**Product brief: steering servo for radio-controlled cars**

**Who and why**
- Drivers of electric off-road cars run in rain, mud and puddles. They need a standard-size, waterproof, metal-gear servo that drops into the existing servo bay.

**What it must do**
- Stall torque: 12 kg-cm (1.18 N m) at 7.4 V.
- Steady load: 4 kg on a 10 mm horn (0.39 N m).
- Speed: 60° in 0.16 s, unloaded, at 7.4 V.
- Steering uses 45° each way, on pulses of 1000 to 2000 µs. The output must never turn past 100° either way, even if the signal is wrong.
- The usual horn is 20 mm long. The car's servo saver takes crash loads.
- It need not hold position without power.

**What it must fit**
- Bay: 42 × 21 mm, with a slot for the lead at the output end.
- Four mounting posts on 49 × 10 mm, with 4.4 mm rubber bushes that slide in from the ends.
- Output on the long centreline, 14.2 mm from the nearer posts.
- Horn: 23-tooth spline, 5.9 mm across, with an M3 screw.
- Receiver: three-way plug at 2.54 mm pitch, 3 A at most, up to 220 mm away.

**Limits**
- Length over the mounting ears: 60 mm.
- Height: 50 mm in all, of which 31 mm below the mounting face.
- Mass: 65 g.
- Supply: 6.0 to 8.4 V. Peak draw at 7.4 V: 18 W.
- Water and dust: IP67.

**Making it**
- 100,000 a year.
- We are a maker of small geared drives. Final assembly is by hand, and our rubber press can't fill very fine sections.

**Design reasoning**

## What 12 kg-cm asks of a 20 mm wide box

Stall is the main load case. On a 20 mm horn, 1.18 N m is 59 N at the linkage. The bay is 21 mm wide, so a body of about 20 mm with walls near 1.4 mm holds a motor of 17 mm at most.

I take a brushed motor, 17 × 21 mm, rated at 17,000 rpm and 7.4 mN m at 2.4 A stalled. The output speed is 60° in 0.16 s, or about 63 rpm, so the ratio can be 272:1 at most; I take 268:1. Held to 2.2 A, the motor gives 6.7 mN m. Then 6.7 mN m × 268 × 0.9⁴ = 1.18 N m, if each stage is 90 % efficient.

## Folding 268:1 over the motor

| Choice | Taken | Weighed against it | Why that loses |
|---|---|---|---|
| Stages | Four: 9:51, 10:50, 10:35, 10:27 | Three | The last wheel is held to 17 mm, so at module 0.6 it gives 2.7:1. Two stages would have to make 99:1; a 10:100 pair at module 0.3 has a 30 mm wheel |
| Gear axes | Gears 1 and 3 share one pin, gear 2 sits over the motor | All axes in a row | Centre distances of 9 + 9 + 9 + 11.25 = 38 mm; only 30.5 mm lies between the output and the far end |
| Motor place | Beside the output axis | Under the output | The room under the gear deck is 23.1 mm high; a 21 mm motor leaves 2.1 mm for a 4 mm potentiometer |
| Case | Glass-filled nylon, about 15 g | Aluminium, same walls | 15 × 2.7 / 1.36 = 30 g; the servo goes from about 62 to 77 g |
| Output support | Two ball bearings | One ball bearing above, a plain bush below | At stall on the usual horn the lower place carries the larger load, up to 167 N |
| Case screws | Outside the seam seals | Inside them | Four more holes to seal |

The output stands at x = 10.3 mm from the middle of the case, the centre pin at −0.95 and the motor at −9.95.

## Teeth that grow with the torque

The modules are 0.3, 0.3, 0.4 and 0.6 mm. Root stress is tooth force / (width × module × 0.3), the last figure being a rough form factor.

| Wheel | Force at stall | Width in mesh | Root stress | Material |
|---|---|---|---|---|
| 1 | 4.5 N | 0.8 mm | 62 MPa | Free-cutting steel |
| 2 | 21 N | 1.3 mm | 180 MPa | Brass |
| 3 | 69 N | 1.7 mm | 340 MPa | 42CrMo4, about 30 HRC |
| Output | 146 N | 3.8 mm | 213 MPa | Brass |

Brass yields near 310 MPa, so wheel 3 can't be brass. The tempered steel yields near 750 MPa.

The teeth of pinions 1 to 3 each run on into their wheel as a stub spline. The spline carries the torque, and a light press only keeps the two together.

The centre pin is 1.5 mm thick and spans 9.05 mm. The 146 N near its middle, with wheel 3's 69 N acting the same way, bends it to about 1,100 MPa. Soft steel would stay bent, so it is a hardened needle roller; the end pin is another. The upper end pushes with about 138 N. On bare nylon that is 138 / (1.5 × 1.25) = 74 MPa; a 2.8 mm brass insert brings it down to 33 MPa.

The end pin has to stand above the motor pinion. A moulded bridge carries it, and wheel 2 has a cupped hub that drops over the bridge.

## Output shaft, stops and sensing

The bearings are 6 × 10 × 2.5 mm, with 7.65 mm between their middles. With the 59 N taken at the spline's tip, the upper one sees up to 154 N and the lower one up to 167 N, depending on where the horn points. Their static rating is 218 N.

The lower bearing sits on a hollow nylon post. Even on the bare tube, 167 N × 2.85 mm / 16 mm³ = 30 MPa; moist PA6-GF30 breaks near 110 MPa.

The output gear slips over the lower bearing and into the upper one, and floats 0.25 mm between them. No press force goes through the balls, and the cover lifts off.

A hardened 1.5 mm pin in the output gear meets moulded faces at 90° each way. A 220° potentiometer lies under the deck in line with the output. An acetal coupler with a D key drives it, so the gear fits in one position only.

## Keeping water out

- **Seams:** a ring 0.95 mm high lies in a 0.69 mm groove at each seam, which squeezes it 27 %. It is only 0.45 mm wide, too fine for our press, so a seal maker supplies it.
- **Shaft:** an O-ring of 0.7 mm cord sits in a 0.53 mm gap, with 0.17 mm of squeeze.
- **Lead:** it is bonded into a rubber grommet, which the bottom cover wedges against the case.

## Pieces and how they are made

| Pieces | Material | Process | What it asks of the shape |
|---|---|---|---|
| Top cover, middle case, bottom cover | PA6-GF30 | Injection moulding, two-plate moulds | 0.5° draft; everything opens along z |
| Coupler | Acetal | Injection moulding | Crush ribs take up the play |
| Grommet | NBR | Pressed in a mould, with a slide | Parts through the lead's middle |
| Output gear | Brass C360 | Turned, hobbed, broached | Neck of 5.0 mm behind the spline |
| Motor pinion, wheels 1 to 3 | Motor pinion brass; wheels as above | Turned, broached, hobbed | Through sockets |
| Pinions 1 to 3 | 16MnCr5 | Turned, hobbed right through, case-hardened | Stub smaller than the teeth |
| Pin inserts | Brass | Turned, knurled (not in the model yet), bore sized | Lead-in outside at one end, in the bore at the other |
| Board | FR4 | Etched and assembled in panels | Cut corners clear the screws |
| Labels | PET | Die cut | |

At 100,000 a year the moulds are well used, and the gears come off bar.

Bought: motor, potentiometer, bearings, pins, screws, sealing rings and plug.

## Board and wires

The board is 18.6 × 17 mm and lies beside the motor, under the potentiometer. It carries the controller and a four-transistor bridge. The controller is to read a shunt and limit the current to 2.2 A, under the plug's 3 A; its program isn't part of the design yet. Two wires go to the motor. Three go to the potentiometer, with a turn of slack so that the board can be drawn out.

## Building it by hand

The case is turned over twice, so that loose parts always lie on the upper side.

1. Press the inserts in, glue the motor in from below and screw the potentiometer on.
2. Turn upright. Slide gear 1 in sideways under the bridge and drop it into mesh. Add the pins, lower bearing, coupler, gear 2, output gear and gear 3.
3. Fit the upper ring and the top cover. A 2.2 mm lip lines the cover up before the pins reach their inserts.
4. Turn over. Fit the lower ring, soldered board, grommet and bottom cover, then four 2 × 32 mm screws at 0.1 N m.

For service, the four screws open both ends. The glued motor is not meant to be replaced.

## Check against the brief

| Target | Verdict |
|---|---|
| 1.18 N m stall | To be tested: works out at 1.18, with no margin; if it falls short, the current limit must rise toward 2.4 A (17.8 W) |
| 0.39 N m steady | To be tested: about 1 A through 3.1 Ω is 3 W of heat in a sealed case; the winding's temperature has to be worked out |
| 60° in 0.16 s | To be tested: 0.157 s before grease drag, under 2 % to spare; if drag takes more, it needs a faster winding or a lower ratio; both cost torque, which a current limit nearer 2.4 A must make up |
| 45° used, never past 100° | To be tested: the stops stand at 90°, but a hit at full speed can load pin, lugs and teeth above stall; work the blow out from the rotor's inertia and size all three for it |
| Bay 42 × 21 mm | Body met: 40.8 × 20.2 mm at the lower seam. Slot open: the grommet is 7.4 mm wide, and the buyer has to give the slot's size |
| Posts, output position, spline, M3 | Met: 4.4 mm open holes on 49 × 10 mm; 24.5 − 10.3 = 14.2 mm; 23 teeth on 5.9 mm; M3, 6 mm deep |
| Ears 60 mm; height 50 mm; 31 mm below the face | Met: 54.4, 44.4 and 27.6 mm |
| 65 g | To be tested: the pieces, lead and board components add up to about 62 g |
| 6.0 to 8.4 V; 18 W at 7.4 V | To be tested, over the whole supply range: 7.4 × 2.2 = 16.3 W at stall (18.5 W at 8.4 V) if the controller's program keeps the limit, and in a reversal only the current limit holds the draw down |
| Plug 3 A; receiver at 220 mm | Current to be tested: 2.2 A if the controller's limit holds in a reversal too. Reach met: about 255 mm of lead outside |
| IP67 | To be tested |
| 100,000 a year | Not shown: hours for moulding, gear cutting and hand assembly are still to be added up |

Open before release:
- A stall on a 10 mm horn puts about 267 N on the upper bearing and 221 N on the lower, both past the 218 N rating. Either the bearings grow or the buyer agrees to horns of 13 mm or more, which is still to be asked.
- The brass flanks bed in and wear, so the gears are wearing parts. Brass also tires near 140 MPa, below the 180 and 213 MPa at stall: the life of both brass wheels must be worked out, and steel used if it is short.
- Play at the output is estimated at 1.3°, still to be measured.
- A long stall heats the motor with 2.2² × 3.1 = 15 W, so the controller has to back off.

design.py (build123d, millimetres) builds the pieces and their assembly, and ends with product, the parts list, where each made piece names the folder of its shop programs. Its other words: bodies: what moves as one, the first standing still; joins: how the copies of a body hold; joints: a tree, each at 0 in the pose drawn; stops: copies that meet at the end of a range; couples: gears, screws, belts and cables; cables: drawn only; order: each copy with the way it comes from, and how far; show: about six seconds of the product at work; yearly: how many are made in a year; spec: the ratings, loads, sizes and flows of such a product; drives: what moves each axis; tools: tool points with their payload. Part 1 of 2:

FILE: design.py
"""Standard-size waterproof metal-gear steering servo, 12 kg-cm, 23-tooth output."""
import math
from typing import NamedTuple

from build123d import *


# ---------------------------------------------------------------- case
LENGTH, WIDTH, CORNER_R = 40.4, 19.8, 1.0  # at the upper seam
DRAFT, WALL = 0.5, 1.2
SLOPE = math.tan(math.radians(DRAFT))
Z_BASE, Z_LOW_SEAM, Z_UP_SEAM = 1.4, 6.5, 27.6
Z_EDGE, Z_LEDGE, Z_DECK, Z_FRAME = 36.0, 36.4, 38.1, 38.4
FLARE = (Z_UP_SEAM - Z_LOW_SEAM) * SLOPE  # what the middle case gains a side by its draft
STEP_IN, EDGE_R, INSIDE_R = 0.45, 0.15, 0.3
BEVEL_W, BEVEL_H, BEVEL_R = 1.1, 1.3, 0.6  # round the base
ROOM_L, ROOM_W, ROOM_CORNER = 38.1, 17.5, 5.2  # room at both seams, corners left full for the screws
LIP_T, LIP_H, LIP_PLAY, LEAD_IN, TRAY_IN = 0.9, 0.9, 0.05, 0.3, 0.1
GUIDE_H, GUIDE_X = 2.2, -13.0  # the lip at the motor's end clocks the top cover before the gear pins reach it
RIM_W = 0.6  # round the sunken gear deck
SEAL_W, SEAL_H, GROOVE_W, GROOVE_H = 0.45, 0.95, 0.58, 0.69  # seam rings of oval section
LOW_SEAL_OUT, UP_SEAL_OUT = 0.67, 0.43  # from the room to the middle of each groove
SCREW_PITCH_X, SCREW_PITCH_Y = 36.3, 15.8
SCREW_D, SCREW_L, SCREW_HEAD_D, SCREW_HOLE_D = 2.0, 32.0, 3.4, 2.2  # shank and hole
PILOT_D, PILOT_DEPTH = 1.6, 7.0
SCREW_PAD_D = 3.6

# Mounting face of a standard-size servo: four open holes on 49 x 10
TAB_SPAN, TAB_W, TAB_T, TAB_R = 54.4, 18.8, 2.6, 1.5
HOLE_PITCH_X, HOLE_PITCH_Y, HOLE_D, SLOT_W, SLOT_R = 49.0, 10.0, 4.4, 2.6, 0.25
RIB_W, RIB_H, RIB_TIP_H = 1.2, 1.4, 0.2

DECK_W, DECK_ROUND_D, BULGE_D = 18.0, 19.4, 12.5
FRAME_X0, FRAME_X1 = -13.9, -1.2
LABEL_X, LABEL_L, LABEL_W, LABEL_R, RECESS_H = -7.45, 10.5, 15.4, 0.5, 0.2
PAD_D, Z_PAD = 4.0, 38.6
RING_D, Z_RING, CAP_D, Z_CAP = 13.2, 39.4, 11.4, 40.0
FILM_T, STICKER_W, STICKER_R, STICKER_Y, Z_STICKER = 0.1, 5.8, 0.6, 0.7, 9.45


# ---------------------------------------------------------------- gear train
class Gear(NamedTuple):
    module: float
    teeth: int
    shift: float
    backlash: float = 0.02
    topped: float = 0.0  # turned off the tip diameter

    @property
    def pitch_d(self):
        return self.module * self.teeth

    @property
    def tip_d(self):
        return self.module * (self.teeth + 2 + 2 * self.shift) - self.topped

    @property
    def root_d(self):
        return self.module * (self.teeth - 2.5 + 2 * self.shift)


PRESSURE_ANGLE = 20
MOTOR_PINION, WHEEL_1 = Gear(0.3, 9, 0.45, 0.01, topped=0.04), Gear(0.3, 51, -0.45, 0.04)  # a freer mesh, since the glued motor doesn't float as the gears do
PINION_1, WHEEL_2 = Gear(0.3, 10, 0.4, topped=0.04), Gear(0.3, 50, -0.4)
PINION_2, WHEEL_3 = Gear(0.4, 10, 0.4, topped=0.04), Gear(0.4, 35, -0.4)
PINION_3, OUTPUT_WHEEL = Gear(0.6, 10, 0.4), Gear(0.6, 27, -0.15, topped=0.22)
STAGES = [(MOTOR_PINION, WHEEL_1), (PINION_1, WHEEL_2), (PINION_2, WHEEL_3), (PINION_3, OUTPUT_WHEEL)]
RATIOS = [wheel.teeth / pinion.teeth for pinion, wheel in STAGES]  # 268:1 in all

X_OUTPUT = 10.3
X_CENTRE = X_OUTPUT - (PINION_3.pitch_d + OUTPUT_WHEEL.pitch_d) / 2 - (PINION_3.shift + OUTPUT_WHEEL.shift) * PINION_3.module  # gears 1 and 3
X_END = X_CENTRE - (PINION_2.pitch_d + WHEEL_3.pitch_d) / 2  # gear 2, over the motor

PIN_D, CENTRE_PIN_L, END_PIN_L = 1.5, 11.8, 7.8
GEAR_BORE, PROUD, TOOTH_BREAK = 1.55, 0.1, 0.1
# Room along the pins for the tolerance of two mouldings; wheels that overlap stay apart when one of them floats up
GEAR_FLOAT, PIN_FLOAT, WHEEL_GAP = 0.2, 0.25, 0.35
INSERT_D, INSERT_L, INSERT_BORE, INSERT_PRESS, INSERT_BOSS_D, Z_TOP_INSERT = 2.8, 1.5, 1.52, 0.06, 5.0, 36.1
WHEEL_1_T, WHEEL_2_T, WHEEL_3_T = 0.8, 1.3, 1.7
HUB_D, CUP_D, Z_HUB_TOP = 9.6, 7.4, 33.4
Z_PIN_TOP = Z_TOP_INSERT + INSERT_L - PIN_FLOAT
Z_GEAR_1 = Z_PIN_TOP - CENTRE_PIN_L + INSERT_L
Z_FLOOR = Z_GEAR_1 - PROUD  # of the gear deck
Z_WHEEL_2 = Z_GEAR_1 + PROUD + WHEEL_1_T + WHEEL_GAP
Z_GEAR_2 = Z_PIN_TOP - END_PIN_L + INSERT_L
Z_GEAR_3 = Z_WHEEL_2 + WHEEL_2_T + WHEEL_GAP
Z_GEAR_TOP = Z_TOP_INSERT - GEAR_FLOAT
Z_WHEEL_3 = Z_GEAR_TOP - PROUD - WHEEL_3_T
# Each pinion's teeth run on as a stub spline in its wheel, pressed so lightly that the bore closes by less than 0.01
STUB_1_D, STUB_2_D, STUB_3_D, STUB_PRESS = 3.2, 4.2, 6.2, 0.015
MOTOR_PINION_L, Z_MOTOR_PINION, MOTOR_FLAT, MOTOR_PRESS = 1.8, 26.2, 0.15, 0.02
BRIDGE_D, BRIDGE_FRONT, BRIDGE_T = 6.8, 0.9, 0.6
Z_BRIDGE_ROOF = Z_GEAR_2 - INSERT_L - BRIDGE_T
GEAR_1_DROP = 0.9  # gear 1 slides in between the motor pinion and the bridge's roof, and drops into mesh

# ---------------------------------------------------------------- output
# Horn face: 23-tooth servo spline, 5.9 across, with an M3 horn screw
SPLINE_TEETH, SPLINE_D, SPLINE_ROOT_D, SPLINE_LAND, SPLINE_FLOOR = 23, 5.9, 5.3, 0.3, 0.12
SPLINE_L, SPLINE_CHAMFER, SPLINE_BREAK, NECK_D, Z_TIP = 3.2, 0.5, 0.15, 5.0, 44.4
COLLAR_D, COLLAR_L, Z_COLLAR = 5.4, 0.5, 40.3  # the journal ends in a 30 degree cone, which leads its bearing and ring on
HORN_SCREW_D, HORN_THREAD_L, HORN_DRILL_D, HORN_DRILL_L = 3.0, 6.0, 2.5, 7.6  # depths
BEARING_BORE, BEARING_D, BEARING_W = 6.0, 10.0, 2.5  # MR106
JOURNAL_D, SEAT_D = BEARING_BORE - 0.01, BEARING_D + 0.01  # g6 and H7: the gear slips into both bearings, so no press goes through their balls
SEAT_PLAY, CRUSH, CRUSH_R, SEAT_RIBS = 0.02, 0.04, 0.25, 8  # a side: moulded seats have play, and grip by crush ribs
OUTPUT_FLOAT = 0.25  # under the upper bearing, for the tolerance of two mouldings
INNER_RING_D, OUTER_RING_BORE, RELIEF_D, RELIEF_H = 7.2, 8.6, 8.8, 0.2
Z_LOW_BEARING, Z_TOP_BEARING, BEARING_BOSS_D = 28.55, 36.2, 12.4
Z_OUTPUT_WHEEL, OUTPUT_WHEEL_T, SKIRT_D, SHOULDER_D = 29.25, 4.5, 14.4, 7.0
SHAFT_HOLE_D, SHAFT_RING_CORD, GLAND_D, Z_GLAND = 6.2, 0.7, 7.05, 39.6  # 0.17 of squeeze, just more than the gland strays; the greased shaft swings at only 0.02 m/s
STOP_R, STOP_PIN_D, STOP_PIN_L, STOP_PIN_IN, STOP_HOLE_D = 6.1, 1.5, 6.0, 4.3, 1.49  # behind a tooth that never meshes, shut in by its blind hole and the bearing boss
STOP_LUG_L, STOP_LUG_Y, Z_STOP_LUG, TRAVEL = 3.0, 4.9, 34.1, 90
KEY_AF, KEY_L, KEY_DRILL_D, KEY_DRILL_L, KEY_RIB_PITCH = 2.4, 2.0, 2.4, 2.8, 1.6
COUPLER_D, COUPLER_L, COUPLER_SOCKET_L, SOCKET_RIB_PITCH, POST_BORE = 3.6, 4.3, 3.3, 1.0, 4.1
Z_KEY = Z_LOW_BEARING + BEARING_W + RELIEF_H
Z_STOP_PIN = Z_OUTPUT_WHEEL + OUTPUT_WHEEL_T - STOP_PIN_IN

# ---------------------------------------------------------------- motor, potentiometer and board
MOTOR_D, MOTOR_L, Z_MOTOR_FACE, MOTOR_PLAY, MOTOR_GAP = 17.0, 21.0, 24.7, 0.1, 0.3
UNIT_PLAY = 0.05  # along the shafts of motor and potentiometer
MOTOR_NOSE_D, MOTOR_NOSE_L, MOTOR_TAIL_L, MOTOR_SHAFT_D = 4.5, 1.0, 0.9, 1.5
NOSE_HOLE_D = MOTOR_NOSE_D + 0.05
CAN_T, MAGNET_T, ARMATURE_D, ARMATURE_L, COMMUTATOR_D, END_CAP_T = 0.6, 2.0, 11.2, 10.0, 3.0, 1.5
TAG_Y, TAG_L, TAG_T, TAG_H = 5.6, 2.0, 0.3, 1.0
Z_MOTOR_BACK = Z_MOTOR_FACE - MOTOR_L
Z_DECK_UNDER = Z_FLOOR - WALL
BAY_X, PARTITION_T = -3.2, 0.9
POT_D, POT_H, POT_BUSH_H, POT_SHAFT_D, POT_SHAFT_L, POT_FLAT = 10.0, 4.0, 0.9, 2.0, 3.5, 0.5
POT_EAR_Y, POT_EAR_W, POT_EAR_T, POT_BOSS_D, POT_BOSS_H = 6.8, 3.0, 0.6, 3.3, 4.2
POT_LEG_X, POT_LEG_PITCH, POT_LEG_L, POT_LEG_W = -3.0, 2.5, 2.0, 0.9
POT_SCREW_D, POT_SCREW_L, POT_SCREW_HEAD_D, POT_SCREW_HEAD_H, POT_PILOT_D = 1.6, 4.0, 2.8, 1.0, 1.25
Z_POT = Z_DECK_UNDER - POT_BOSS_H
Z_COUPLER = Z_POT + POT_H + POT_BUSH_H + POT_SHAFT_L - COUPLER_SOCKET_L
BOARD_L, BOARD_W, BOARD_T, BOARD_CORNER, BOARD_X, Z_BOARD = 18.6, 17.0, 1.0, 5.0, 9.5, 10.0
LEDGE_XS, LEDGE_W, LEDGE_Y, BOARD_PLAY = (1.4, 12.6), 0.8, 7.8, 0.2
# Solder holes, from the middle of the board
LEAD_PADS = [(3.9, y) for y in (2.2, 0, -2.2)]  # ground, supply, signal
MOTOR_PADS = [(-7.8, y) for y in (3.0, -3.0)]
POT_PADS = [(7.6, y) for y in (1.8, 0, -1.8)]  # ground, wiper, 3.3 V

# ---------------------------------------------------------------- lead
CORE_D, Z_LEAD = 1.4, 4.5
SAG_X, Z_SAG = 52.0, 3.6
COIL_X, COIL_R, COIL_TURNS, Z_COIL = 94.0, 14.0, 2, 7.2
NOTCH_W, NOTCH_TAPER, NOTCH_R, Z_NOTCH = 6.0, 5, 0.5, 3.3
GROMMET_FLANGE, GROMMET_T, GROMMET_TAIL_L, GROMMET_SQUEEZE, PASSAGE_D = 0.7, 1.0, 3.6, 0.2, 1.1
MOTOR_WIRE_D, POT_WIRE_D, SOLDER_HOLE_D = 1.0, 0.8, 0.9
LOOP_X, LOOP_R, LOOP_PITCH, Z_LOOP_TOP, Z_LOOP_END = 12.0, 3.8, 1.0, 16.2, 14.0
# Receiver face: three-way servo socket of 2.54 pitch with two keying chamfers
PLUG_L, PLUG_W, PLUG_T, PLUG_PITCH, PLUG_KEY, PLUG_CELL, PLUG_NOSE = 14.0, 7.9, 2.7, 2.54, 0.6, 1.8, 1.0
CONTACT_L, PLUG_PIN, PLUG_X = 11.0, 0.7, 111.0

UP = (Align.CENTER, Align.CENTER, Align.MIN)
DOWN = (Align.CENTER, Align.CENTER, Align.MAX)
SCREW_PLACES = [(i * SCREW_PITCH_X / 2, j * SCREW_PITCH_Y / 2) for i in (-1, 1) for j in (-1, 1)]


# ---------------------------------------------------------------- outlines
def level(z):
    return Plane.XY.offset(z)


def polar(r, angle):
    return r * math.cos(angle), r * math.sin(angle)


def case_outline(z, grow=0.0):
    with BuildSketch(level(z)) as outline:
        RectangleRounded(LENGTH + 2 * grow, WIDTH + 2 * grow, CORNER_R + grow)
    return outline.sketch


def room_outline(z, grow=0.0):
    """The eight-sided room, which the lips and the seam rings follow."""
    with BuildSketch(level(z)) as outline:
        Rectangle(ROOM_L + 2 * grow, ROOM_W + 2 * grow)
        chamfer(outline.vertices(), ROOM_CORNER + grow * (2 - math.sqrt(2)))
        fillet(outline.vertices(), 2 + grow)
    return outline.sketch


def groove_outline(z, out):
    return room_outline(z, out + GROOVE_W / 2) - room_outline(z, out - GROOVE_W / 2)


def lip_outline(z):
    return room_outline(z, -LIP_PLAY) - room_outline(z, -LIP_PLAY - LIP_T)


def deck_outline(z, inset=0.0):
    """The raised deck: round about the output, with a bulge over gear 2."""
    with BuildSketch(level(z)) as outline:
        with Locations(((FRAME_X0 + inset + X_OUTPUT) / 2, 0)):
            RectangleRounded(X_OUTPUT - FRAME_X0 - inset, DECK_W - 2 * inset, CORNER_R)
        with Locations((X_OUTPUT, 0)):
            Circle(DECK_ROUND_D / 2 - inset)
        with Locations((X_END, 0)):
            Circle(BULGE_D / 2 - inset)
    return outline.sketch


def d_outline(z, d, flat):
    """A round shaft with one flat, which faces +X."""
    with BuildSketch(level(z)) as outline:
        Circle(d / 2)
        with Locations((d / 2 - flat, 0)):
            Rectangle(d, 2 * d, align=(Align.MIN, Align.CENTER), mode=Mode.SUBTRACT)
    return outline.sketch


def key_outline(z, width):
    """A D, square toward -X and round toward +X, which fits its socket in one position only."""
    with BuildSketch(level(z)) as outline:
        Circle(width / 2)
        Rectangle(width / 2, width, align=(Align.MAX, Align.CENTER))
    return outline.sketch


def notch_outline(x, grow=0.0):
    """The bottom cover's notch, which widens toward the seam so that it wedges over the grommet."""
    with BuildSketch(Plane.YZ.offset(x)) as outline:
        with Locations((0, (Z_NOTCH + Z_LOW_SEAM) / 2)):
            Trapezoid(NOTCH_W + 2 * grow, Z_LOW_SEAM - Z_NOTCH + 2 * grow, 90 - NOTCH_TAPER, rotation=180)
        fillet(outline.vertices().sort_by(Axis.Y)[:2], NOTCH_R + grow)
    return outline.sketch


def lead_outline(x):
    """The grommet's passage for three cores and their webs, tight enough to seal."""
    with BuildSketch(Plane.YZ.offset(x)) as outline:
        with Locations((0, Z_LEAD)):
            Rectangle(2 * CORE_D, PASSAGE_D / 2)
            with GridLocations(CORE_D, 0, 3, 1):
                Circle(PASSAGE_D / 2)
    return outline.sketch


def half_tooth(gear, r):
    """Half the angle that an involute tooth takes at radius r."""
    alpha = math.radians(PRESSURE_ANGLE)
    at_r = math.acos(min(1, gear.pitch_d / 2 * math.cos(alpha) / r))
    thickness = gear.module * (math.pi / 2 + 2 * gear.shift * math.tan(alpha)) - gear.backlash
    return thickness / gear.pitch_d + math.tan(alpha) - alpha - math.tan(at_r) + at_r


def tooth_gaps(gear, z):
    """The gaps between involute teeth, with round roots; one tooth points along +X."""
    tip, root = gear.tip_d / 2 + 0.05 * gear.module, gear.root_d / 2
    foot = root + 0.2 * gear.module
    start = max(foot, gear.pitch_d / 2 * math.cos(math.radians(PRESSURE_ANGLE)))
    radii = [start + (tip - start) * (k / 4) ** 1.5 for k in range(5)]

    def flank(r, side):
        return polar(r, side * (math.pi / gear.teeth - half_tooth(gear, r)))

    with BuildSketch() as gap:
        with BuildLine():
            for side in (-1, 1):
                Spline([flank(r, side) for r in radii])
                if start > foot:
                    Line(flank(foot, side), flank(start, side))
            ThreePointArc(flank(foot, -1), (root, 0), flank(foot, 1))
            ThreePointArc(flank(tip, -1), (tip, 0), flank(tip, 1))
        make_face()
    with BuildSketch(level(z)) as gaps:
        with PolarLocations(0, gear.teeth, start_angle=180 / gear.teeth):
            add(gap.sketch)
    return gaps.sketch


def socket_corners(pinion, stub_d):
    """Corners of the broached hole in a wheel that takes a pinion's stub spline, tight on its lands."""
    tip, root = (stub_d - STUB_PRESS) / 2, pinion.root_d / 2
    foot = root + 0.25 * pinion.module
    side = [(r, half_tooth(pinion, r)) for r in (foot, (foot + tip) / 2, tip)]
    tooth = [*[(r, -a) for r, a in side], (tip, 0), *side[::-1], (root, math.pi / pinion.teeth)]
    return [polar(r, 2 * math.pi * k / pinion.teeth + a) for k in range(pinion.teeth) for r, a in tooth]


def spline_corners():
    """Corners of the output spline's straight-sided teeth; the turned diameter is left as their lands."""
    half_land, half_root = SPLINE_LAND / SPLINE_D, math.pi / SPLINE_TEETH - SPLINE_FLOOR / SPLINE_ROOT_D
    past = 1.2  # the flanks run on beyond the lands
    tip, half_tip = (SPLINE_ROOT_D + past * (SPLINE_D - SPLINE_ROOT_D)) / 2, half_root + past * (half_land - half_root)
    tooth = [(SPLINE_ROOT_D / 2, -half_root), (tip, -half_tip), (tip, half_tip), (SPLINE_ROOT_D / 2, half_root)]
    return [polar(r, 2 * math.pi * k / SPLINE_TEETH + a) for k in range(SPLINE_TEETH) for r, a in tooth]


def turned(profile):
    """A half section in the XZ plane, from (diameter, z) corners."""
    with BuildSketch(Plane.XZ) as section:
        Polygon(*[(d / 2, z) for d, z in profile], align=None)
    return section.sketch


def hanging(outline, depth, taper=DRAFT):
    """A body that hangs from the outline and narrows downward by the draft."""
    return [Solid.extrude_taper(face, (0, 0, depth), taper).mirror(level(face.center().Z)) for face in outline.faces()]


def drill_point(d):
    return d / 2 / math.tan(math.radians(59))


# ---------------------------------------------------------------- mouldings
def make_top_cover():
    z_tab = Z_UP_SEAM + TAB_T
    z_ceiling = Z_DECK - WALL
    z_seat = Z_TOP_BEARING + BEARING_W
    shrink = (Z_EDGE - Z_UP_SEAM) * SLOPE
    with BuildPart() as cover:
        # shell with the fine step round its top edge
        extrude(case_outline(Z_UP_SEAM), Z_EDGE - Z_UP_SEAM, taper=DRAFT)
        fillet(cover.edges().group_by(Axis.Z)[-1], EDGE_R)
        extrude(case_outline(Z_EDGE, -shrink - STEP_IN), Z_LEDGE - Z_EDGE)
        fillet(cover.edges().group_by(Axis.Z)[-1], 2 * EDGE_R)

        # raised deck, label frame, pad over the centre pin, rings round the shaft
        with BuildPart() as deck:
            extrude(deck_outline(Z_EDGE - EDGE_R), Z_DECK - Z_EDGE + EDGE_R)
            fillet([e for e in deck.edges().filter_by(Axis.Z) if e.center().X > 0 or abs(e.center().Y) < BULGE_D / 2], 2 * EDGE_R)
            fillet(deck.edges().group_by(Axis.Z)[-1], EDGE_R)
        with BuildPart() as frame:
            with BuildSketch(level(Z_LEDGE)) as plan:
                with Locations(((FRAME_X0 + FRAME_X1) / 2, 0)):
                    Rectangle(FRAME_X1 - FRAME_X0, DECK_W)
                fillet(plan.vertices().group_by(Axis.X)[0], CORNER_R)
            extrude(amount=Z_FRAME - Z_LEDGE)
            fillet(frame.edges().group_by(Axis.Z)[-1], EDGE_R)
        with BuildPart() as pad:
            with Locations((X_CENTRE, 0, Z_DECK)):
                Cylinder(PAD_D / 2, Z_PAD - Z_DECK, align=UP)
            fillet(pad.edges().group_by(Axis.Z)[-1], EDGE_R)
            split(bisect_by=Plane.YZ.offset(LABEL_X + LABEL_L / 2 + RECESS_H))
        with BuildSketch(level(Z_FRAME)):
            with Locations((LABEL_X, 0)):
                RectangleRounded(LABEL_L, LABEL_W, LABEL_R)
        extrude(amount=-RECESS_H, mode=Mode.SUBTRACT)
        for d, z in ((RING_D, Z_RING), (CAP_D, Z_CAP)):
            with Locations((X_OUTPUT, 0, Z_DECK)):
                Cylinder(d / 2, z - Z_DECK, align=UP)
            fillet(cover.edges().group_by(Axis.Z)[-1], EDGE_R)

        # mounting tabs with open holes, and their ribs
        with BuildPart() as tabs:
            with BuildSketch(level(Z_UP_SEAM)) as plan:
                RectangleRounded(TAB_SPAN, TAB_W, TAB_R)
                with GridLocations(HOLE_PITCH_X, HOLE_PITCH_Y, 2, 2):
                    Circle(HOLE_D / 2, mode=Mode.SUBTRACT)
                with GridLocations(TAB_SPAN, HOLE_PITCH_Y, 2, 2):
                    Rectangle(HOLE_D, SLOT_W, mode=Mode.SUBTRACT)
                fillet([v for v in plan.vertices() if math.isclose(abs(abs(v.Y) - HOLE_PITCH_Y / 2), SLOT_W / 2)], SLOT_R)
            extrude(amount=TAB_T)
            fillet(tabs.edges().group_by(Axis.Z)[-1], EDGE_R)
        with BuildPart() as ribs:
            with BuildSketch(Plane.XZ):
                root, tip = LENGTH / 2 - shrink - EDGE_R, TAB_SPAN / 2 - EDGE_R
                Polygon((root, z_tab), (tip, z_tab), (tip, z_tab + RIB_TIP_H), (root, z_tab + RIB_H), align=None)
            extrude(amount=RIB_W / 2, both=True)
            fillet(ribs.faces().sort_by(Axis.Z)[-1].edges().group_by(Axis.X)[1], EDGE_R)
            mirror(about=Plane.YZ)

        # gear room
        with BuildPart(mode=Mode.SUBTRACT) as room:
            extrude(room_outline(Z_UP_SEAM), Z_LEDGE - WALL - Z_UP_SEAM, taper=DRAFT)
            fillet(room.edges().group_by(Axis.Z)[-1], INSIDE_R)
        with BuildPart(mode=Mode.SUBTRACT) as attic:
            extrude(deck_outline(Z_STOP_LUG, WALL), z_ceiling - Z_STOP_LUG)
            fillet([e for e in attic.edges().filter_by(Axis.Z) if e.center().X > 0 or abs(e.center().Y) < BULGE_D / 2], 2 * INSIDE_R)
            fillet(attic.edges().group_by(Axis.Z)[-1], INSIDE_R)

        # bearing boss, pin bosses and the two travel stops
        with BuildSketch(level(Z_TOP_BEARING)):
            with Locations((X_OUTPUT, 0)):
                Circle(BEARING_BOSS_D / 2)
            with Locations((X_CENTRE, 0), (X_END, 0)):
                Circle(INSERT_BOSS_D / 2)
            with Locations(((X_END + X_OUTPUT) / 2, 0)):
                Rectangle(X_OUTPUT - X_END, LIP_T)
        extrude(amount=z_ceiling - Z_TOP_BEARING)
        with BuildSketch(level(Z_STOP_LUG)):
            with Locations((X_OUTPUT - STOP_PIN_D / 2, 0)):
                Rectangle(STOP_LUG_L, DECK_W, align=(Align.MAX, Align.CENTER))
            Rectangle(LENGTH, 2 * STOP_LUG_Y, mode=Mode.SUBTRACT)
        extrude(amount=z_ceiling - Z_STOP_LUG)

        # bearing seat with crush ribs, shaft ring gland and shaft hole
        with BuildSketch(level(Z_TOP_BEARING)):
            with Locations((X_OUTPUT, 0)):
                Circle(BEARING_D / 2 + SEAT_PLAY)
                with PolarLocations(BEARING_D / 2 - CRUSH + CRUSH_R, SEAT_RIBS):
                    Circle(CRUSH_R, mode=Mode.SUBTRACT)
        extrude(amount=z_seat - Z_TOP_BEARING, mode=Mode.SUBTRACT)
        seat = [(0, Z_TOP_BEARING), (BEARING_D + 2 * LEAD_IN, Z_TOP_BEARING), (RELIEF_D, Z_TOP_BEARING + LEAD_IN + (BEARING_D - RELIEF_D) / 2),
                (RELIEF_D, z_seat + PROUD), (GLAND_D + 2 * PROUD, z_seat + PROUD), (GLAND_D, z_seat + 2 * PROUD), (GLAND_D, Z_GLAND), (SHAFT_HOLE_D, Z_GLAND), (SHAFT_HOLE_D, Z_CAP), (0, Z_CAP)]
        revolve(Pos(X_OUTPUT, 0) * turned(seat), Axis((X_OUTPUT, 0, 0), (0, 0, 1)), mode=Mode.SUBTRACT)

        # seats of the pin inserts and pilot holes of the case screws
        with Locations((X_CENTRE, 0, Z_TOP_INSERT), (X_END, 0, Z_TOP_INSERT)):
            Cylinder((INSERT_D - INSERT_PRESS) / 2, INSERT_L, align=UP, mode=Mode.SUBTRACT)
        with Locations([(x, y, Z_UP_SEAM) for x, y in SCREW_PLACES]):
            Cylinder(PILOT_D / 2, PILOT_DEPTH, align=UP, mode=Mode.SUBTRACT)
            Cone(SCREW_HOLE_D / 2, PILOT_D / 2, LEAD_IN, align=UP, mode=Mode.SUBTRACT)
    return cover.part


def make_middle_case():
    pocket_r = (MOTOR_D + MOTOR_PLAY) / 2 + (Z_MOTOR_FACE - Z_LOW_SEAM) * SLOPE
    depth = Z_DECK_UNDER - Z_LOW_SEAM
    nose_hole_r = NOSE_HOLE_D / 2
    z_bridge, post_h = Z_GEAR_2 - PROUD, BEARING_W - PROUD
    with BuildPart() as case:
        extrude(case_outline(Z_LOW_SEAM, FLARE), Z_UP_SEAM - Z_LOW_SEAM, taper=DRAFT)

        # motor pocket and electronics bay
        with BuildPart(mode=Mode.SUBTRACT) as pocket:
            with Locations((X_END, 0, Z_LOW_SEAM)):
                Cone(pocket_r, pocket_r - depth * SLOPE, depth, align=UP)
            fillet(pocket.edges().group_by(Axis.Z)[-1], INSIDE_R)
        with BuildPart(mode=Mode.SUBTRACT) as bay:
            extrude(room_outline(Z_LOW_SEAM), depth, taper=DRAFT)
            fillet(bay.edges().group_by(Axis.Z)[-1], INSIDE_R)
            split(bisect_by=Plane((BAY_X, 0, Z_LOW_SEAM), z_dir=(1, 0, -SLOPE)))
            with Locations((X_END, 0, Z_LOW_SEAM)):
                Cone(pocket_r + PARTITION_T, pocket_r + PARTITION_T + depth * SLOPE, depth, align=UP, mode=Mode.SUBTRACT)

        # under the deck: motor seat, centre pin boss, ribs
        with BuildSketch(level(Z_MOTOR_FACE)):
            with Locations((X_END, 0)):
                Circle(BRIDGE_D / 2)
                Rectangle(MOTOR_D + 1, LIP_T)
                Rectangle(LIP_T, MOTOR_D + 1)
            with Locations((X_CENTRE, 0)):
                Circle(INSERT_BOSS_D / 2)
        extrude(amount=Z_DECK_UNDER - Z_MOTOR_FACE)

        # potentiometer bosses and board ledges
        with BuildSketch(level(Z_DECK_UNDER), mode=Mode.PRIVATE) as bosses:
            with Locations([(X_OUTPUT, j * (POT_EAR_Y + POT_BOSS_D / 8)) for j in (-1, 1)]):
                RectangleRounded(POT_BOSS_D, 1.25 * POT_BOSS_D, POT_BOSS_D / 3)
        add(hanging(bosses.sketch, POT_BOSS_H))
        drop = Z_DECK_UNDER - Z_BOARD - BOARD_T
        with BuildSketch(level(Z_DECK_UNDER), mode=Mode.PRIVATE) as ledges:
            with Locations([(x, j * ROOM_W / 2) for x in LEDGE_XS for j in (-1, 1)]):
                Rectangle(LEDGE_W + 2 * drop * SLOPE, ROOM_W - 2 * LEDGE_Y)
        add(hanging(ledges.sketch, drop))

        # sunken gear deck, a locating lip at each end, and the grooves of both seam rings
        extrude(room_outline(Z_UP_SEAM, -RIM_W), Z_FLOOR - Z_UP_SEAM, mode=Mode.SUBTRACT)
        for x, keep, height, lead_in in ((X_CENTRE + WHEEL_1.tip_d / 2 + RIM_W, Keep.TOP, LIP_H, LEAD_IN / 2), (GUIDE_X, Keep.BOTTOM, GUIDE_H, LEAD_IN)):
            with BuildPart() as lip:
                extrude(lip_outline(Z_FLOOR), Z_UP_SEAM + height - Z_FLOOR)
                chamfer(lip.edges().group_by(Axis.Z)[-1], lead_in)
                split(bisect_by=Plane.YZ.offset(x), keep=keep)
        extrude(groove_outline(Z_UP_SEAM, UP_SEAL_OUT), -GROOVE_H, mode=Mode.SUBTRACT)
        extrude(groove_outline(Z_LOW_SEAM, LOW_SEAL_OUT), GROOVE_H, mode=Mode.SUBTRACT)

        # bridge that carries the end pin over the motor pinion, open toward gear 1
        with BuildSketch(level(Z_FLOOR)):
            with Locations((X_END, 0)):
                Circle(BRIDGE_D / 2)
            with Locations((X_END + BRIDGE_FRONT, 0)):
                Rectangle(BRIDGE_D, BRIDGE_D, align=(Align.MIN, Align.CENTER), mode=Mode.SUBTRACT)
            with Locations((X_END, 0)):
                Circle(nose_hole_r)
        extrude(amount=z_bridge - Z_FLOOR, taper=DRAFT)
        with Locations((X_END, 0, Z_MOTOR_FACE)):
            Cylinder(nose_hole_r, Z_BRIDGE_ROOF - Z_MOTOR_FACE, align=UP, mode=Mode.SUBTRACT)
            Cone(nose_hole_r + LEAD_IN, nose_hole_r, LEAD_IN, align=UP, mode=Mode.SUBTRACT)

        # hollow post of the lower bearing, its shoulder cut back for gear 1 and ribbed against the tooth force
        with BuildSketch(level(Z_FLOOR)):
            with Locations((X_OUTPUT, 0)):
                Circle(SHOULDER_D / 2)
            with Locations((X_OUTPUT - BEARING_BORE / 2 - 0.15, 0)):
                Rectangle(SHOULDER_D, SHOULDER_D, align=(Align.MAX, Align.CENTER), mode=Mode.SUBTRACT)
        extrude(amount=Z_LOW_BEARING - Z_FLOOR)
        with Locations((X_OUTPUT, 0, Z_FLOOR)):
            Box(WALL, ROOM_W - 2 * LIP_T, Z_LOW_BEARING - Z_FLOOR - WHEEL_GAP, align=UP)
        with BuildPart():
            with BuildSketch(level(Z_LOW_BEARING)):
                with Locations((X_OUTPUT, 0)):
                    Circle(BEARING_BORE / 2 - SEAT_PLAY)
                    with PolarLocations(BEARING_BORE / 2 + CRUSH - CRUSH_R, SEAT_RIBS):
                        Circle(CRUSH_R)
            extrude(amount=post_h)
            with Locations((X_OUTPUT, 0, Z_LOW_BEARING)):
                Cone(BEARING_BORE / 2 - LEAD_IN + post_h, BEARING_BORE / 2 - LEAD_IN, post_h, align=UP, mode=Mode.INTERSECT)
        with Locations((X_OUTPUT, 0, Z_DECK_UNDER)):
            Cone(POST_BORE / 2, POST_BORE / 2 - (Z_KEY - Z_DECK_UNDER) * SLOPE, Z_KEY - Z_DECK_UNDER, align=UP, mode=Mode.SUBTRACT)

        # seats of the pin inserts, and the screw holes
        with Locations((X_CENTRE, 0, Z_GEAR_1), (X_END, 0, Z_GEAR_2)):
            Cylinder((INSERT_D - INSERT_PRESS) / 2, INSERT_L, align=DOWN, mode=Mode.SUBTRACT)
        with Locations([(X_OUTPUT, j * POT_EAR_Y, Z_POT) for j in (-1, 1)]):
            Cylinder(POT_PILOT_D / 2, POT_BOSS_H + 0.2, align=UP, mode=Mode.SUBTRACT)
        half = (Z_UP_SEAM - Z_LOW_SEAM) / 2
        waist, mouth = SCREW_HOLE_D / 2 - half * SLOPE / 2, SCREW_HOLE_D / 2 + half * SLOPE / 2
        with Locations([(x, y, Z_LOW_SEAM + half) for x, y in SCREW_PLACES]):
            Cone(mouth, waist, half, align=DOWN, mode=Mode.SUBTRACT)
            Cone(waist, mouth, half, align=UP, mode=Mode.SUBTRACT)
    return case.part


def make_bottom_cover():
    z_floor, z_bevel = Z_BASE + WALL, Z_BASE + BEVEL_H
    grow = FLARE - (Z_LOW_SEAM - z_bevel) * SLOPE
    lip_x0, lip_x1 = BAY_X + 1.5, ROOM_L / 2 - 2.5
    with BuildPart() as cover:
        # shell with a blended bevel round its base, and a flat pad under each screw head
        with BuildSketch(level(Z_BASE), mode=Mode.PRIVATE) as base:
            RectangleRounded(LENGTH + 2 * (grow - BEVEL_W), WIDTH + 2 * (grow - BEVEL_W), CORNER_R)
        loft([base.sketch, case_outline(z_bevel, grow), case_outline(Z_LOW_SEAM, FLARE)], ruled=True)
        fillet(cover.edges().filter_by_position(Axis.Z, Z_BASE, z_bevel).filter_by(Plane.XY), BEVEL_R)
        with Locations([(x, y, Z_BASE) for x, y in SCREW_PLACES]):
            Cylinder(SCREW_PAD_D / 2, BEVEL_H, align=UP)

        # tray
        with BuildPart(mode=Mode.SUBTRACT) as tray:
            add(hanging(room_outline(Z_LOW_SEAM, -TRAY_IN), Z_LOW_SEAM - z_floor))
            fillet(tray.edges().group_by(Axis.Z)[0], WALL / 2)

        # lips that enter the bay, and posts that catch the board if its adhesive lets go
        with BuildPart() as lips:
            extrude(room_outline(z_floor, -LIP_PLAY), Z_LOW_SEAM + LIP_H - z_floor)
            chamfer(lips.edges().group_by(Axis.Z)[-1], LEAD_IN / 2)
            add(hanging(room_outline(Z_LOW_SEAM + LIP_H, -LIP_PLAY - LIP_T), Z_LOW_SEAM + LIP_H - z_floor), mode=Mode.SUBTRACT)
            split(bisect_by=Plane((lip_x0, 0, Z_LOW_SEAM), z_dir=(1, 0, -SLOPE)))
            split(bisect_by=Plane((lip_x1, 0, Z_LOW_SEAM), z_dir=(-1, 0, -SLOPE)))
        with BuildSketch(level(Z_LOW_SEAM)):
            with Locations([(x, j * (ROOM_W / 2 - LIP_PLAY - LIP_T / 2 - LEAD_IN / 2)) for x in LEDGE_XS for j in (-1, 1)]):
                Rectangle(2 * LEDGE_W, LIP_T)
        extrude(amount=Z_BOARD - BOARD_PLAY - Z_LOW_SEAM, taper=DRAFT)

        # ring that catches the motor if its glue lets go, notch for the grommet
        with BuildSketch(level(z_floor)):
            with Locations((X_END, 0)):
                Circle(BRIDGE_D / 2)
                Circle(MOTOR_NOSE_D / 2 + 0.15, mode=Mode.SUBTRACT)
        extrude(amount=Z_MOTOR_BACK - MOTOR_GAP - z_floor)
        extrude(notch_outline(LENGTH / 2), 2 * WALL, both=True, mode=Mode.SUBTRACT)

        # screw holes; they lie outside both seam rings and need no seal
        with Locations([(x, y, Z_BASE) for x, y in SCREW_PLACES]):
            Cylinder(SCREW_HOLE_D / 2, Z_LOW_SEAM - Z_BASE, align=UP, mode=Mode.SUBTRACT)
    return cover.part


def make_coupler():
    """Carries the output's turn down to the potentiometer: a D key above, a D socket below, both freed of play by crush ribs"""
    with BuildPart() as coupler:
        Cone(COUPLER_D / 2, COUPLER_D / 2 - COUPLER_L * SLOPE, COUPLER_L, align=UP)
        extrude(key_outline(COUPLER_L, KEY_AF - 2 * SEAT_PLAY), KEY_L)
        chamfer(coupler.edges().group_by(Axis.Z)[-1], LEAD_IN)
        with BuildSketch(level(COUPLER_L)):
            with Locations((CRUSH_R - CRUSH - KEY_AF / 2, 0)), GridLocations(0, KEY_RIB_PITCH, 1, 2):
                Circle(CRUSH_R)
        extrude(amount=KEY_L - 2 * LEAD_IN)
        with BuildSketch():
            add(d_outline(0, POT_SHAFT_D + 2 * SEAT_PLAY, POT_FLAT))
            with Locations((POT_SHAFT_D / 2 - POT_FLAT - CRUSH + CRUSH_R, 0)), GridLocations(0, SOCKET_RIB_PITCH, 1, 2):
                Circle(CRUSH_R, mode=Mode.SUBTRACT)
        extrude(amount=COUPLER_SOCKET_L, mode=Mode.SUBTRACT)
        Cone(POT_SHAFT_D / 2 + LEAD_IN / 2, POT_SHAFT_D / 2 - LEAD_IN / 2, LEAD_IN, align=UP, mode=Mode.SUBTRACT)
    return coupler.part


def make_grommet():
    """Bonded on the lead. Its flanges straddle the middle case's wall and its flat back lies on the seam ring; the bottom cover's notch closes over it"""
    inside, outside = ROOM_L / 2 - TRAY_IN, LENGTH / 2 + FLARE
    height, z_top = Z_LOW_SEAM - Z_NOTCH, Z_LOW_SEAM + GROMMET_FLANGE
    with BuildPart() as grommet:
        extrude(notch_outline(inside, GROMMET_SQUEEZE), outside - inside, dir=(1, 0, 0))
        for x, z_foot in ((inside - GROMMET_T, Z_NOTCH - GROMMET_SQUEEZE), (outside, Z_NOTCH - GROMMET_FLANGE)):
            with BuildSketch(Plane.YZ.offset(x)):
                with Locations((0, (z_foot + z_top) / 2)):
                    RectangleRounded(NOTCH_W + 2 * GROMMET_FLANGE, z_top - z_foot, NOTCH_R)
            extrude(amount=GROMMET_T)
        with BuildSketch(Plane.YZ.offset(outside + GROMMET_T)):
            with Locations((0, Z_LEAD)):
                RectangleRounded(NOTCH_W, height, GROMMET_T)
        extrude(amount=GROMMET_TAIL_L)
        extrude(lead_outline(inside - GROMMET_T), outside - inside + 2 * GROMMET_T + GROMMET_TAIL_L, mode=Mode.SUBTRACT)
    return grommet.part


# ---------------------------------------------------------------- gears, each standing on z = 0
def disc_profile(gear, t):
    b, d = TOOTH_BREAK, gear.tip_d
    return [(d - 2 * b, 0), (d, b), (d, t - b), (d - 2 * b, t)]


def pinion_profile(gear, length, stub_d, stub_l):
    """Stub spline at the bottom, full teeth above."""
    b, d = TOOTH_BREAK, gear.tip_d
    return [(stub_d - 4 * b, 0), (stub_d, 2 * b), (stub_d, stub_l), (d, stub_l), (d, length - b), (d - 2 * b, length)]


PROFILES = {
    "Motor pinion": disc_profile(MOTOR_PINION, MOTOR_PINION_L),
    "Pinion 1": pinion_profile(PINION_1, Z_GEAR_3 - Z_GEAR_1, STUB_1_D, PROUD + WHEEL_1_T),
    "Pinion 2": pinion_profile(PINION_2, Z_GEAR_TOP - Z_GEAR_2, STUB_2_D, Z_HUB_TOP - Z_GEAR_2),
    "Pinion 3": pinion_profile(PINION_3, Z_GEAR_TOP - Z_GEAR_3, STUB_3_D, PROUD + WHEEL_3_T),
    "Wheel 1": disc_profile(WHEEL_1, WHEEL_1_T),
    "Wheel 2": [*disc_profile(WHEEL_2, WHEEL_2_T), (HUB_D, WHEEL_2_T), (HUB_D, Z_HUB_TOP - Z_WHEEL_2 - LEAD_IN), (HUB_D - 2 * LEAD_IN, Z_HUB_TOP - Z_WHEEL_2)],
    "Wheel 3": disc_profile(WHEEL_3, WHEEL_3_T),
}
CUP_DEPTH = Z_GEAR_2 + PROUD - Z_WHEEL_2


def pinion(name, gear):
    profile = PROFILES[name]
    length = profile[-1][1]
    with BuildPart() as part:
        revolve(turned([(GEAR_BORE, 0), *profile, (GEAR_BORE, length)]), Axis.Z)
        extrude(tooth_gaps(gear, 0), length, mode=Mode.SUBTRACT)
    return part.part


def wheel(name, gear, width, mate, stub_d, cup_depth=0.0):
    profile = PROFILES[name]
    height = profile[-1][1]
    with BuildPart() as part:
        revolve(turned([(0, 0), *profile, (0, height)]), Axis.Z)
        if cup_depth:
            Cylinder(CUP_D / 2, cup_depth, align=UP, mode=Mode.SUBTRACT)
        with BuildSketch():
            Polygon(*socket_corners(mate, stub_d), align=None)
        extrude(amount=height, mode=Mode.SUBTRACT)
        extrude(tooth_gaps(gear, 0), width, mode=Mode.SUBTRACT)
    return part.part


def make_motor_pinion():
    with BuildPart() as part:
        revolve(turned([(0, 0), *PROFILES["Motor pinion"], (0, MOTOR_PINION_L)]), Axis.Z)
        extrude(d_outline(0, MOTOR_SHAFT_D - MOTOR_PRESS, MOTOR_FLAT), MOTOR_PINION_L, mode=Mode.SUBTRACT)
        extrude(tooth_gaps(MOTOR_PINION, 0), MOTOR_PINION_L, mode=Mode.SUBTRACT)
    return part.part


def make_pinion_1():
    return pinion("Pinion 1", PINION_1)


def make_pinion_2():
    return pinion("Pinion 2", PINION_2)


def make_pinion_3():
    return pinion("Pinion 3", PINION_3)


def make_wheel_1():
    return wheel("Wheel 1", WHEEL_1, WHEEL_1_T, PINION_1, STUB_1_D)


def make_wheel_2():
    return wheel("Wheel 2", WHEEL_2, WHEEL_2_T, PINION_2, STUB_2_D, CUP_DEPTH)


def make_wheel_3():
    return wheel("Wheel 3", WHEEL_3, WHEEL_3_T, PINION_3, STUB_3_D)


# The output gear stands on its skirt; its profile is in heights above that
Z_OUTPUT = Z_LOW_BEARING
OUTPUT_PROFILE = [(d, z - Z_OUTPUT) for d, z in [
    (SKIRT_D - 2 * TOOTH_BREAK, Z_OUTPUT), (SKIRT_D, Z_OUTPUT + TOOTH_BREAK), (SKIRT_D, Z_OUTPUT_WHEEL),
    *[(d, Z_OUTPUT_WHEEL + z) for d, z in disc_profile(OUTPUT_WHEEL, OUTPUT_WHEEL_T)],
    (SHOULDER_D, Z_OUTPUT_WHEEL + OUTPUT_WHEEL_T), (SHOULDER_D, Z_TOP_BEARING - OUTPUT_FLOAT), (JOURNAL_D, Z_TOP_BEARING - OUTPUT_FLOAT),
    (JOURNAL_D, Z_COLLAR - COLLAR_L), (COLLAR_D, Z_COLLAR), (NECK_D, Z_COLLAR), (NECK_D, Z_TIP - SPLINE_L), (SPLINE_D - 2 * SPLINE_BREAK, Z_TIP - SPLINE_L),
    (SPLINE_D, Z_TIP - SPLINE_L + SPLINE_BREAK), (SPLINE_D, Z_TIP - SPLINE_CHAMFER), (SPLINE_D - 2 * SPLINE_CHAMFER, Z_TIP)]]
OUTPUT_SEAT = [(SEAT_D + 2 * LEAD_IN, 0), (SEAT_D, LEAD_IN), (SEAT_D, BEARING_W), (RELIEF_D, BEARING_W), (RELIEF_D, BEARING_W + RELIEF_H)]


def make_output_gear():
    top, key = Z_TIP - Z_OUTPUT, Z_KEY - Z_OUTPUT
    key_hole = [(0, key + KEY_DRILL_L + drill_point(KEY_DRILL_D)), (KEY_DRILL_D, key + KEY_DRILL_L), (KEY_DRILL_D, key)]
    horn_hole = [(HORN_SCREW_D + LEAD_IN, top), (HORN_SCREW_D, top - LEAD_IN / 2), (HORN_SCREW_D, top - HORN_THREAD_L), (HORN_DRILL_D, top - HORN_THREAD_L),
                 (HORN_DRILL_D, top - HORN_DRILL_L), (0, top - HORN_DRILL_L - drill_point(HORN_DRILL_D))]
    with BuildPart() as gear:
        revolve(turned([*key_hole, *OUTPUT_SEAT[::-1], *OUTPUT_PROFILE, *horn_hole]), Axis.Z)
        extrude(tooth_gaps(OUTPUT_WHEEL, Z_OUTPUT_WHEEL - Z_OUTPUT), OUTPUT_WHEEL_T, mode=Mode.SUBTRACT)
        with BuildSketch(level(top - SPLINE_L)):
            Circle(SHOULDER_D / 2)
            Polygon(*spline_corners(), align=None, mode=Mode.SUBTRACT)
        extrude(amount=SPLINE_L, mode=Mode.SUBTRACT)
        extrude(key_outline(key, KEY_AF), KEY_L, mode=Mode.SUBTRACT)
        with Locations((STOP_R, 0, Z_STOP_PIN - Z_OUTPUT)):
            Cylinder(STOP_HOLE_D / 2, STOP_PIN_IN, align=UP, mode=Mode.SUBTRACT)
            Cone(0, STOP_HOLE_D / 2, drill_point(STOP_HOLE_D), align=DOWN, mode=Mode.SUBTRACT)
    return gear.part


INSERT_LEAD, INSERT_BREAK = 0.15, 0.05
INSERT_PROFILE = [(INSERT_D - 2 * INSERT_LEAD, 0), (INSERT_D, INSERT_LEAD), (INSERT_D, INSERT_L - INSERT_BREAK), (INSERT_D - 2 * INSERT_BREAK, INSERT_L)]


def make_pin_insert():
    with BuildPart() as insert:
        revolve(turned([(INSERT_BORE, 0), *INSERT_PROFILE, (INSERT_BORE + 2 * INSERT_LEAD, INSERT_L), (INSERT_BORE, INSERT_L - INSERT_LEAD)]), Axis.Z)
    return insert.part


# ---------------------------------------------------------------- board and films
BOARD_OUTLINE = [(-BOARD_L / 2, -BOARD_W / 2), (BOARD_L / 2 - BOARD_CORNER, -BOARD_W / 2), (BOARD_L / 2, BOARD_CORNER - BOARD_W / 2),
                 (BOARD_L / 2, BOARD_W / 2 - BOARD_CORNER), (BOARD_L / 2 - BOARD_CORNER, BOARD_W / 2), (-BOARD_L / 2, BOARD_W / 2)]


def make_board():
    with BuildPart() as board:
        with BuildSketch():
            Polygon(*BOARD_OUTLINE, align=None)
            with Locations(LEAD_PADS + MOTOR_PADS + POT_PADS):
                Circle(SOLDER_HOLE_D / 2, mode=Mode.SUBTRACT)
        extrude(amount=BOARD_T)
    return board.part


LABEL_SIZE = (LABEL_L - 2 * RECESS_H, LABEL_W - 2 * RECESS_H, LABEL_R)
STICKER_SIZE = (STICKER_W, STICKER_W, STICKER_R)


def film(length, width, radius):
    with BuildPart() as part:
        with BuildSketch():
            RectangleRounded(length, width, radius)
        extrude(amount=FILM_T)
    return part.part


def make_top_label():
    return film(*LABEL_SIZE)


def make_end_sticker():
    return film(*STICKER_SIZE)

# ---------------------------------------------------------------- bought parts
def make_motor():
    """Can, magnets, brush cap and tags; the front face is at z = 0"""
    shaft, room = MOTOR_SHAFT_D + 0.04, MOTOR_D - 2 * CAN_T
    z_magnet = -MOTOR_L / 2 + END_CAP_T
    with BuildPart() as motor:
        Cylinder(MOTOR_D / 2, MOTOR_L, align=DOWN)
        fillet(motor.edges().group_by(Axis.Z)[-1], CAN_T)
        Cylinder(MOTOR_NOSE_D / 2, MOTOR_NOSE_L, align=UP)
        with Locations((0, 0, -MOTOR_L)):
            Cylinder(MOTOR_NOSE_D / 2, MOTOR_TAIL_L, align=DOWN)
            with GridLocations(0, 2 * TAG_Y, 1, 2):
                Box(TAG_L, TAG_T, TAG_H, align=DOWN)
        revolve(turned([(0, MOTOR_NOSE_L), (shaft, MOTOR_NOSE_L), (shaft, -CAN_T), (room, -CAN_T), (room, z_magnet + ARMATURE_L / 2), (room - 2 * MAGNET_T, z_magnet + ARMATURE_L / 2),
                        (room - 2 * MAGNET_T, z_magnet - ARMATURE_L / 2), (room, z_magnet - ARMATURE_L / 2), (room, END_CAP_T - MOTOR_L), (shaft, END_CAP_T - MOTOR_L),
                        (shaft, -MOTOR_L), (0, -MOTOR_L)]), Axis.Z, mode=Mode.SUBTRACT)
    return motor.part


def make_motor_rotor():
    """Shaft, three-pole armature with its winding, and commutator"""
    with BuildPart() as rotor:
        with Locations((0, 0, UNIT_PLAY - MOTOR_L)):
            Cylinder(MOTOR_SHAFT_D / 2, MOTOR_L + Z_MOTOR_PINION - Z_MOTOR_FACE - UNIT_PLAY, align=UP)
        extrude(d_outline(Z_MOTOR_PINION - Z_MOTOR_FACE, MOTOR_SHAFT_D, MOTOR_FLAT), MOTOR_PINION_L)
        with Locations((0, 0, UNIT_PLAY + END_CAP_T - MOTOR_L)):
            Cylinder(COMMUTATOR_D / 2, MOTOR_L - END_CAP_T - CAN_T - 2 * UNIT_PLAY, align=UP)
        with Locations((0, 0, END_CAP_T - MOTOR_L / 2)):
            Cylinder(ARMATURE_D / 2, ARMATURE_L)
            with PolarLocations(ARMATURE_D / 2, 3):
                Box(MAGNET_T, MAGNET_T, ARMATURE_L, mode=Mode.SUBTRACT)
            Cylinder(ARMATURE_D / 2 - END_CAP_T, ARMATURE_L + 2 * END_CAP_T)
    return rotor.part


def make_potentiometer():
    """Housing with its bush, two ears and three legs; the ears' upper face is at z = 0"""
    with BuildPart() as pot:
        Cylinder(POT_D / 2, POT_H, align=UP)
        Cylinder(POST_BORE / 2 - 0.05, POT_H + POT_BUSH_H, align=UP)
        with BuildSketch():
            Circle(POT_D / 2)
            SlotCenterToCenter(2 * POT_EAR_Y, POT_EAR_W, rotation=90)
            with GridLocations(0, 2 * POT_EAR_Y, 1, 2):
                Circle(POT_SCREW_D / 2 + 0.1, mode=Mode.SUBTRACT)
        extrude(amount=-POT_EAR_T)
        with Locations((POT_LEG_X, 0, -POT_EAR_T)):
            with GridLocations(0, POT_LEG_PITCH, 1, 3):
                Box(TAG_T, POT_LEG_W, POT_LEG_L, align=DOWN)
        with Locations((0, 0, 1)):
            Cylinder(POT_SHAFT_D / 2 + 0.02, POT_H + POT_BUSH_H, align=UP, mode=Mode.SUBTRACT)
            Cylinder(POT_D / 2 - 1, 1.5, align=UP, mode=Mode.SUBTRACT)
    return pot.part


def make_potentiometer_shaft():
    """Wiper carrier and shaft with a flat"""
    with BuildPart() as shaft:
        with Locations((0, 0, 1 + UNIT_PLAY)):
            Cylinder(POT_D / 2 - 1.2, 1.5 - 2 * UNIT_PLAY, align=UP)
            Cylinder(POT_SHAFT_D / 2, POT_H + POT_BUSH_H - 1, align=UP)
        extrude(d_outline(POT_H + POT_BUSH_H, POT_SHAFT_D, POT_FLAT), POT_SHAFT_L)
    return shaft.part


def make_bearing_inner():
    with BuildPart() as ring:
        Cylinder(INNER_RING_D / 2, BEARING_W, align=UP)
        Cylinder(BEARING_BORE / 2, BEARING_W, align=UP, mode=Mode.SUBTRACT)
        chamfer(ring.edges().filter_by(GeomType.CIRCLE).group_by(SortBy.RADIUS)[0], EDGE_R)
    return ring.part


def make_bearing_outer():
    with BuildPart() as ring:
        Cylinder(BEARING_D / 2, BEARING_W, align=UP)
        chamfer(ring.edges().filter_by(GeomType.CIRCLE), EDGE_R)
        Cylinder(OUTER_RING_BORE / 2, BEARING_W, align=UP, mode=Mode.SUBTRACT)
        with Locations((0, 0, BEARING_W / 2)):
            Cylinder(OUTER_RING_BORE / 2, BEARING_W - 4 * RELIEF_H)
            Cylinder(INNER_RING_D / 2 + 0.02, BEARING_W, mode=Mode.SUBTRACT)
    return ring.part


def pin(d, length):
    with BuildPart() as part:
        Cylinder(d / 2, length, align=UP)
        chamfer(part.edges().filter_by(GeomType.CIRCLE), d / 10)
    return part.part


def make_centre_pin():
    return pin(PIN_D, CENTRE_PIN_L)


def make_end_pin():
    return pin(PIN_D, END_PIN_L)


def make_stop_pin():
    return pin(STOP_PIN_D, STOP_PIN_L)


def pan_screw(d, length, head_d, head_h):
    with BuildPart() as screw:
        Cylinder(d / 2, length, align=DOWN)
        chamfer(screw.edges().group_by(Axis.Z)[0], d / 5)
        Cylinder(head_d / 2, head_h, align=UP)
        fillet(screw.edges().group_by(Axis.Z)[-1], head_h / 2)
        for plane in (Plane.XZ, Plane.YZ):  # cross recess
            with BuildSketch(plane):
                with Locations((0, head_h)):
                    Trapezoid(d, 0.7 * head_h, 60, rotation=180, align=(Align.CENTER, Align.MIN))
            extrude(amount=d / 9, both=True, mode=Mode.SUBTRACT)
    return screw.part


def make_case_screw():
    return pan_screw(SCREW_D, SCREW_L, SCREW_HEAD_D, Z_BASE)


def make_pot_screw():
    return pan_screw(POT_SCREW_D, POT_SCREW_L, POT_SCREW_HEAD_D, POT_SCREW_HEAD_H)


def o_ring(bore, cord):
    with BuildPart() as ring:
        Torus((bore + cord) / 2, cord / 2)
    return ring.part


def make_shaft_ring():
    return o_ring(BEARING_BORE, SHAFT_RING_CORD)


def seam_ring(out):
    """A ring as it lies stretched in its groove, standing on z = 0."""
    with BuildPart() as ring:
        with BuildSketch(Plane.XZ):
            with Locations((ROOM_L / 2 + out, SEAL_H / 2)):
                Ellipse(SEAL_W / 2, SEAL_H / 2)
        sweep(path=room_outline(SEAL_H / 2, out).wire())
    return ring.part


def make_lower_seam_ring():
    return seam_ring(LOW_SEAL_OUT)


def make_upper_seam_ring():
    return seam_ring(UP_SEAL_OUT)


def make_plug():
    """Three-way socket housing along X; the wires enter at +X"""
    with BuildPart() as plug:
        Box(PLUG_L, PLUG_W, PLUG_T)
        chamfer(plug.edges().filter_by(Axis.X).group_by(Axis.Z)[-1], PLUG_KEY)
        with GridLocations(0, PLUG_PITCH, 1, 3):
            Box(PLUG_L, PLUG_PIN + LEAD_IN, PLUG_PIN + LEAD_IN, mode=Mode.SUBTRACT)
            with Locations((PLUG_NOSE, 0, 0)):
                Box(PLUG_L, PLUG_CELL, PLUG_CELL, mode=Mode.SUBTRACT)
    return plug.part


def make_plug_contact():
    with BuildPart() as contact:
        Box(CONTACT_L, PLUG_CELL, PLUG_CELL, align=(Align.MIN, Align.CENTER, Align.CENTER))
        Box(2 * CONTACT_L / 3, PLUG_PIN, PLUG_PIN, align=(Align.MIN, Align.CENTER, Align.CENTER), mode=Mode.SUBTRACT)
    return contact.part


# ---------------------------------------------------------------- assembly
def in_mesh(stage, wheel_turn):
    """How far a pinion stands round when its wheel does; a wheel with an even count faces it with a tooth."""
    pinion, wheel = STAGES[stage]
    return (0 if wheel.teeth % 2 else 180 / pinion.teeth) - wheel_turn % (360 / wheel.teeth) * RATIOS[stage]


TURN_3 = in_mesh(3, 0)
TURN_2 = in_mesh(2, TURN_3)
TURN_1 = in_mesh(1, TURN_2)
TURN_MOTOR = in_mesh(0, TURN_1)
X_CONTACT = PLUG_X + PLUG_L / 2 - PLUG_NOSE
OVER = (180, 0, 0)

if __name__ == "__main__":
    insert, inner_ring, outer_ring = make_pin_insert(), make_bearing_inner(), make_bearing_outer()
    case_screw, pot_screw, contact = make_case_screw(), make_pot_screw(), make_plug_contact()
    assembly = Compound(children=[
        Location((0, 0, 0)) * make_middle_case(),  # Middle case-1
        Location((0, 0, 0)) * make_top_cover(),  # Top cover-1
        Location((0, 0, 0)) * make_bottom_cover(),  # Bottom cover-1
        *[Location((x, y, Z_BASE), OVER) * case_screw for x, y in SCREW_PLACES],  # Case screw
        Location((0, 0, Z_LOW_SEAM + GROOVE_H - SEAL_H)) * make_lower_seam_ring(),  # Lower seam ring-1
        Location((0, 0, Z_UP_SEAM - GROOVE_H)) * make_upper_seam_ring(),  # Upper seam ring-1
        Location((X_OUTPUT, 0, Z_GLAND - SHAFT_RING_CORD / 2)) * make_shaft_ring(),  # Shaft ring-1
        Location((0, 0, 0)) * make_grommet(),  # Grommet-1
        *[Location((x, 0, z - INSERT_L)) * insert for x, z in ((X_CENTRE, Z_GEAR_1), (X_END, Z_GEAR_2))],  # Pin insert
        *[Location((x, 0, Z_TOP_INSERT + INSERT_L), OVER) * insert for x in (X_CENTRE, X_END)],  # Pin insert
        Location((X_CENTRE, 0, Z_PIN_TOP - CENTRE_PIN_L)) * make_centre_pin(),  # Centre pin-1
        Location((X_END, 0, Z_PIN_TOP - END_PIN_L)) * make_end_pin(),  # End pin-1
        Location((X_END, 0, Z_MOTOR_FACE)) * make_motor(),  # Motor-1
        Location((X_END, 0, Z_MOTOR_FACE), (0, 0, TURN_MOTOR)) * make_motor_rotor(),  # Motor rotor-1
        Location((X_END, 0, Z_MOTOR_PINION), (0, 0, TURN_MOTOR)) * make_motor_pinion(),  # Motor pinion-1
        Location((X_CENTRE, 0, Z_GEAR_1 + PROUD), (0, 0, TURN_1)) * make_wheel_1(),  # Wheel 1-1
        Location((X_CENTRE, 0, Z_GEAR_1), (0, 0, TURN_1)) * make_pinion_1(),  # Pinion 1-1
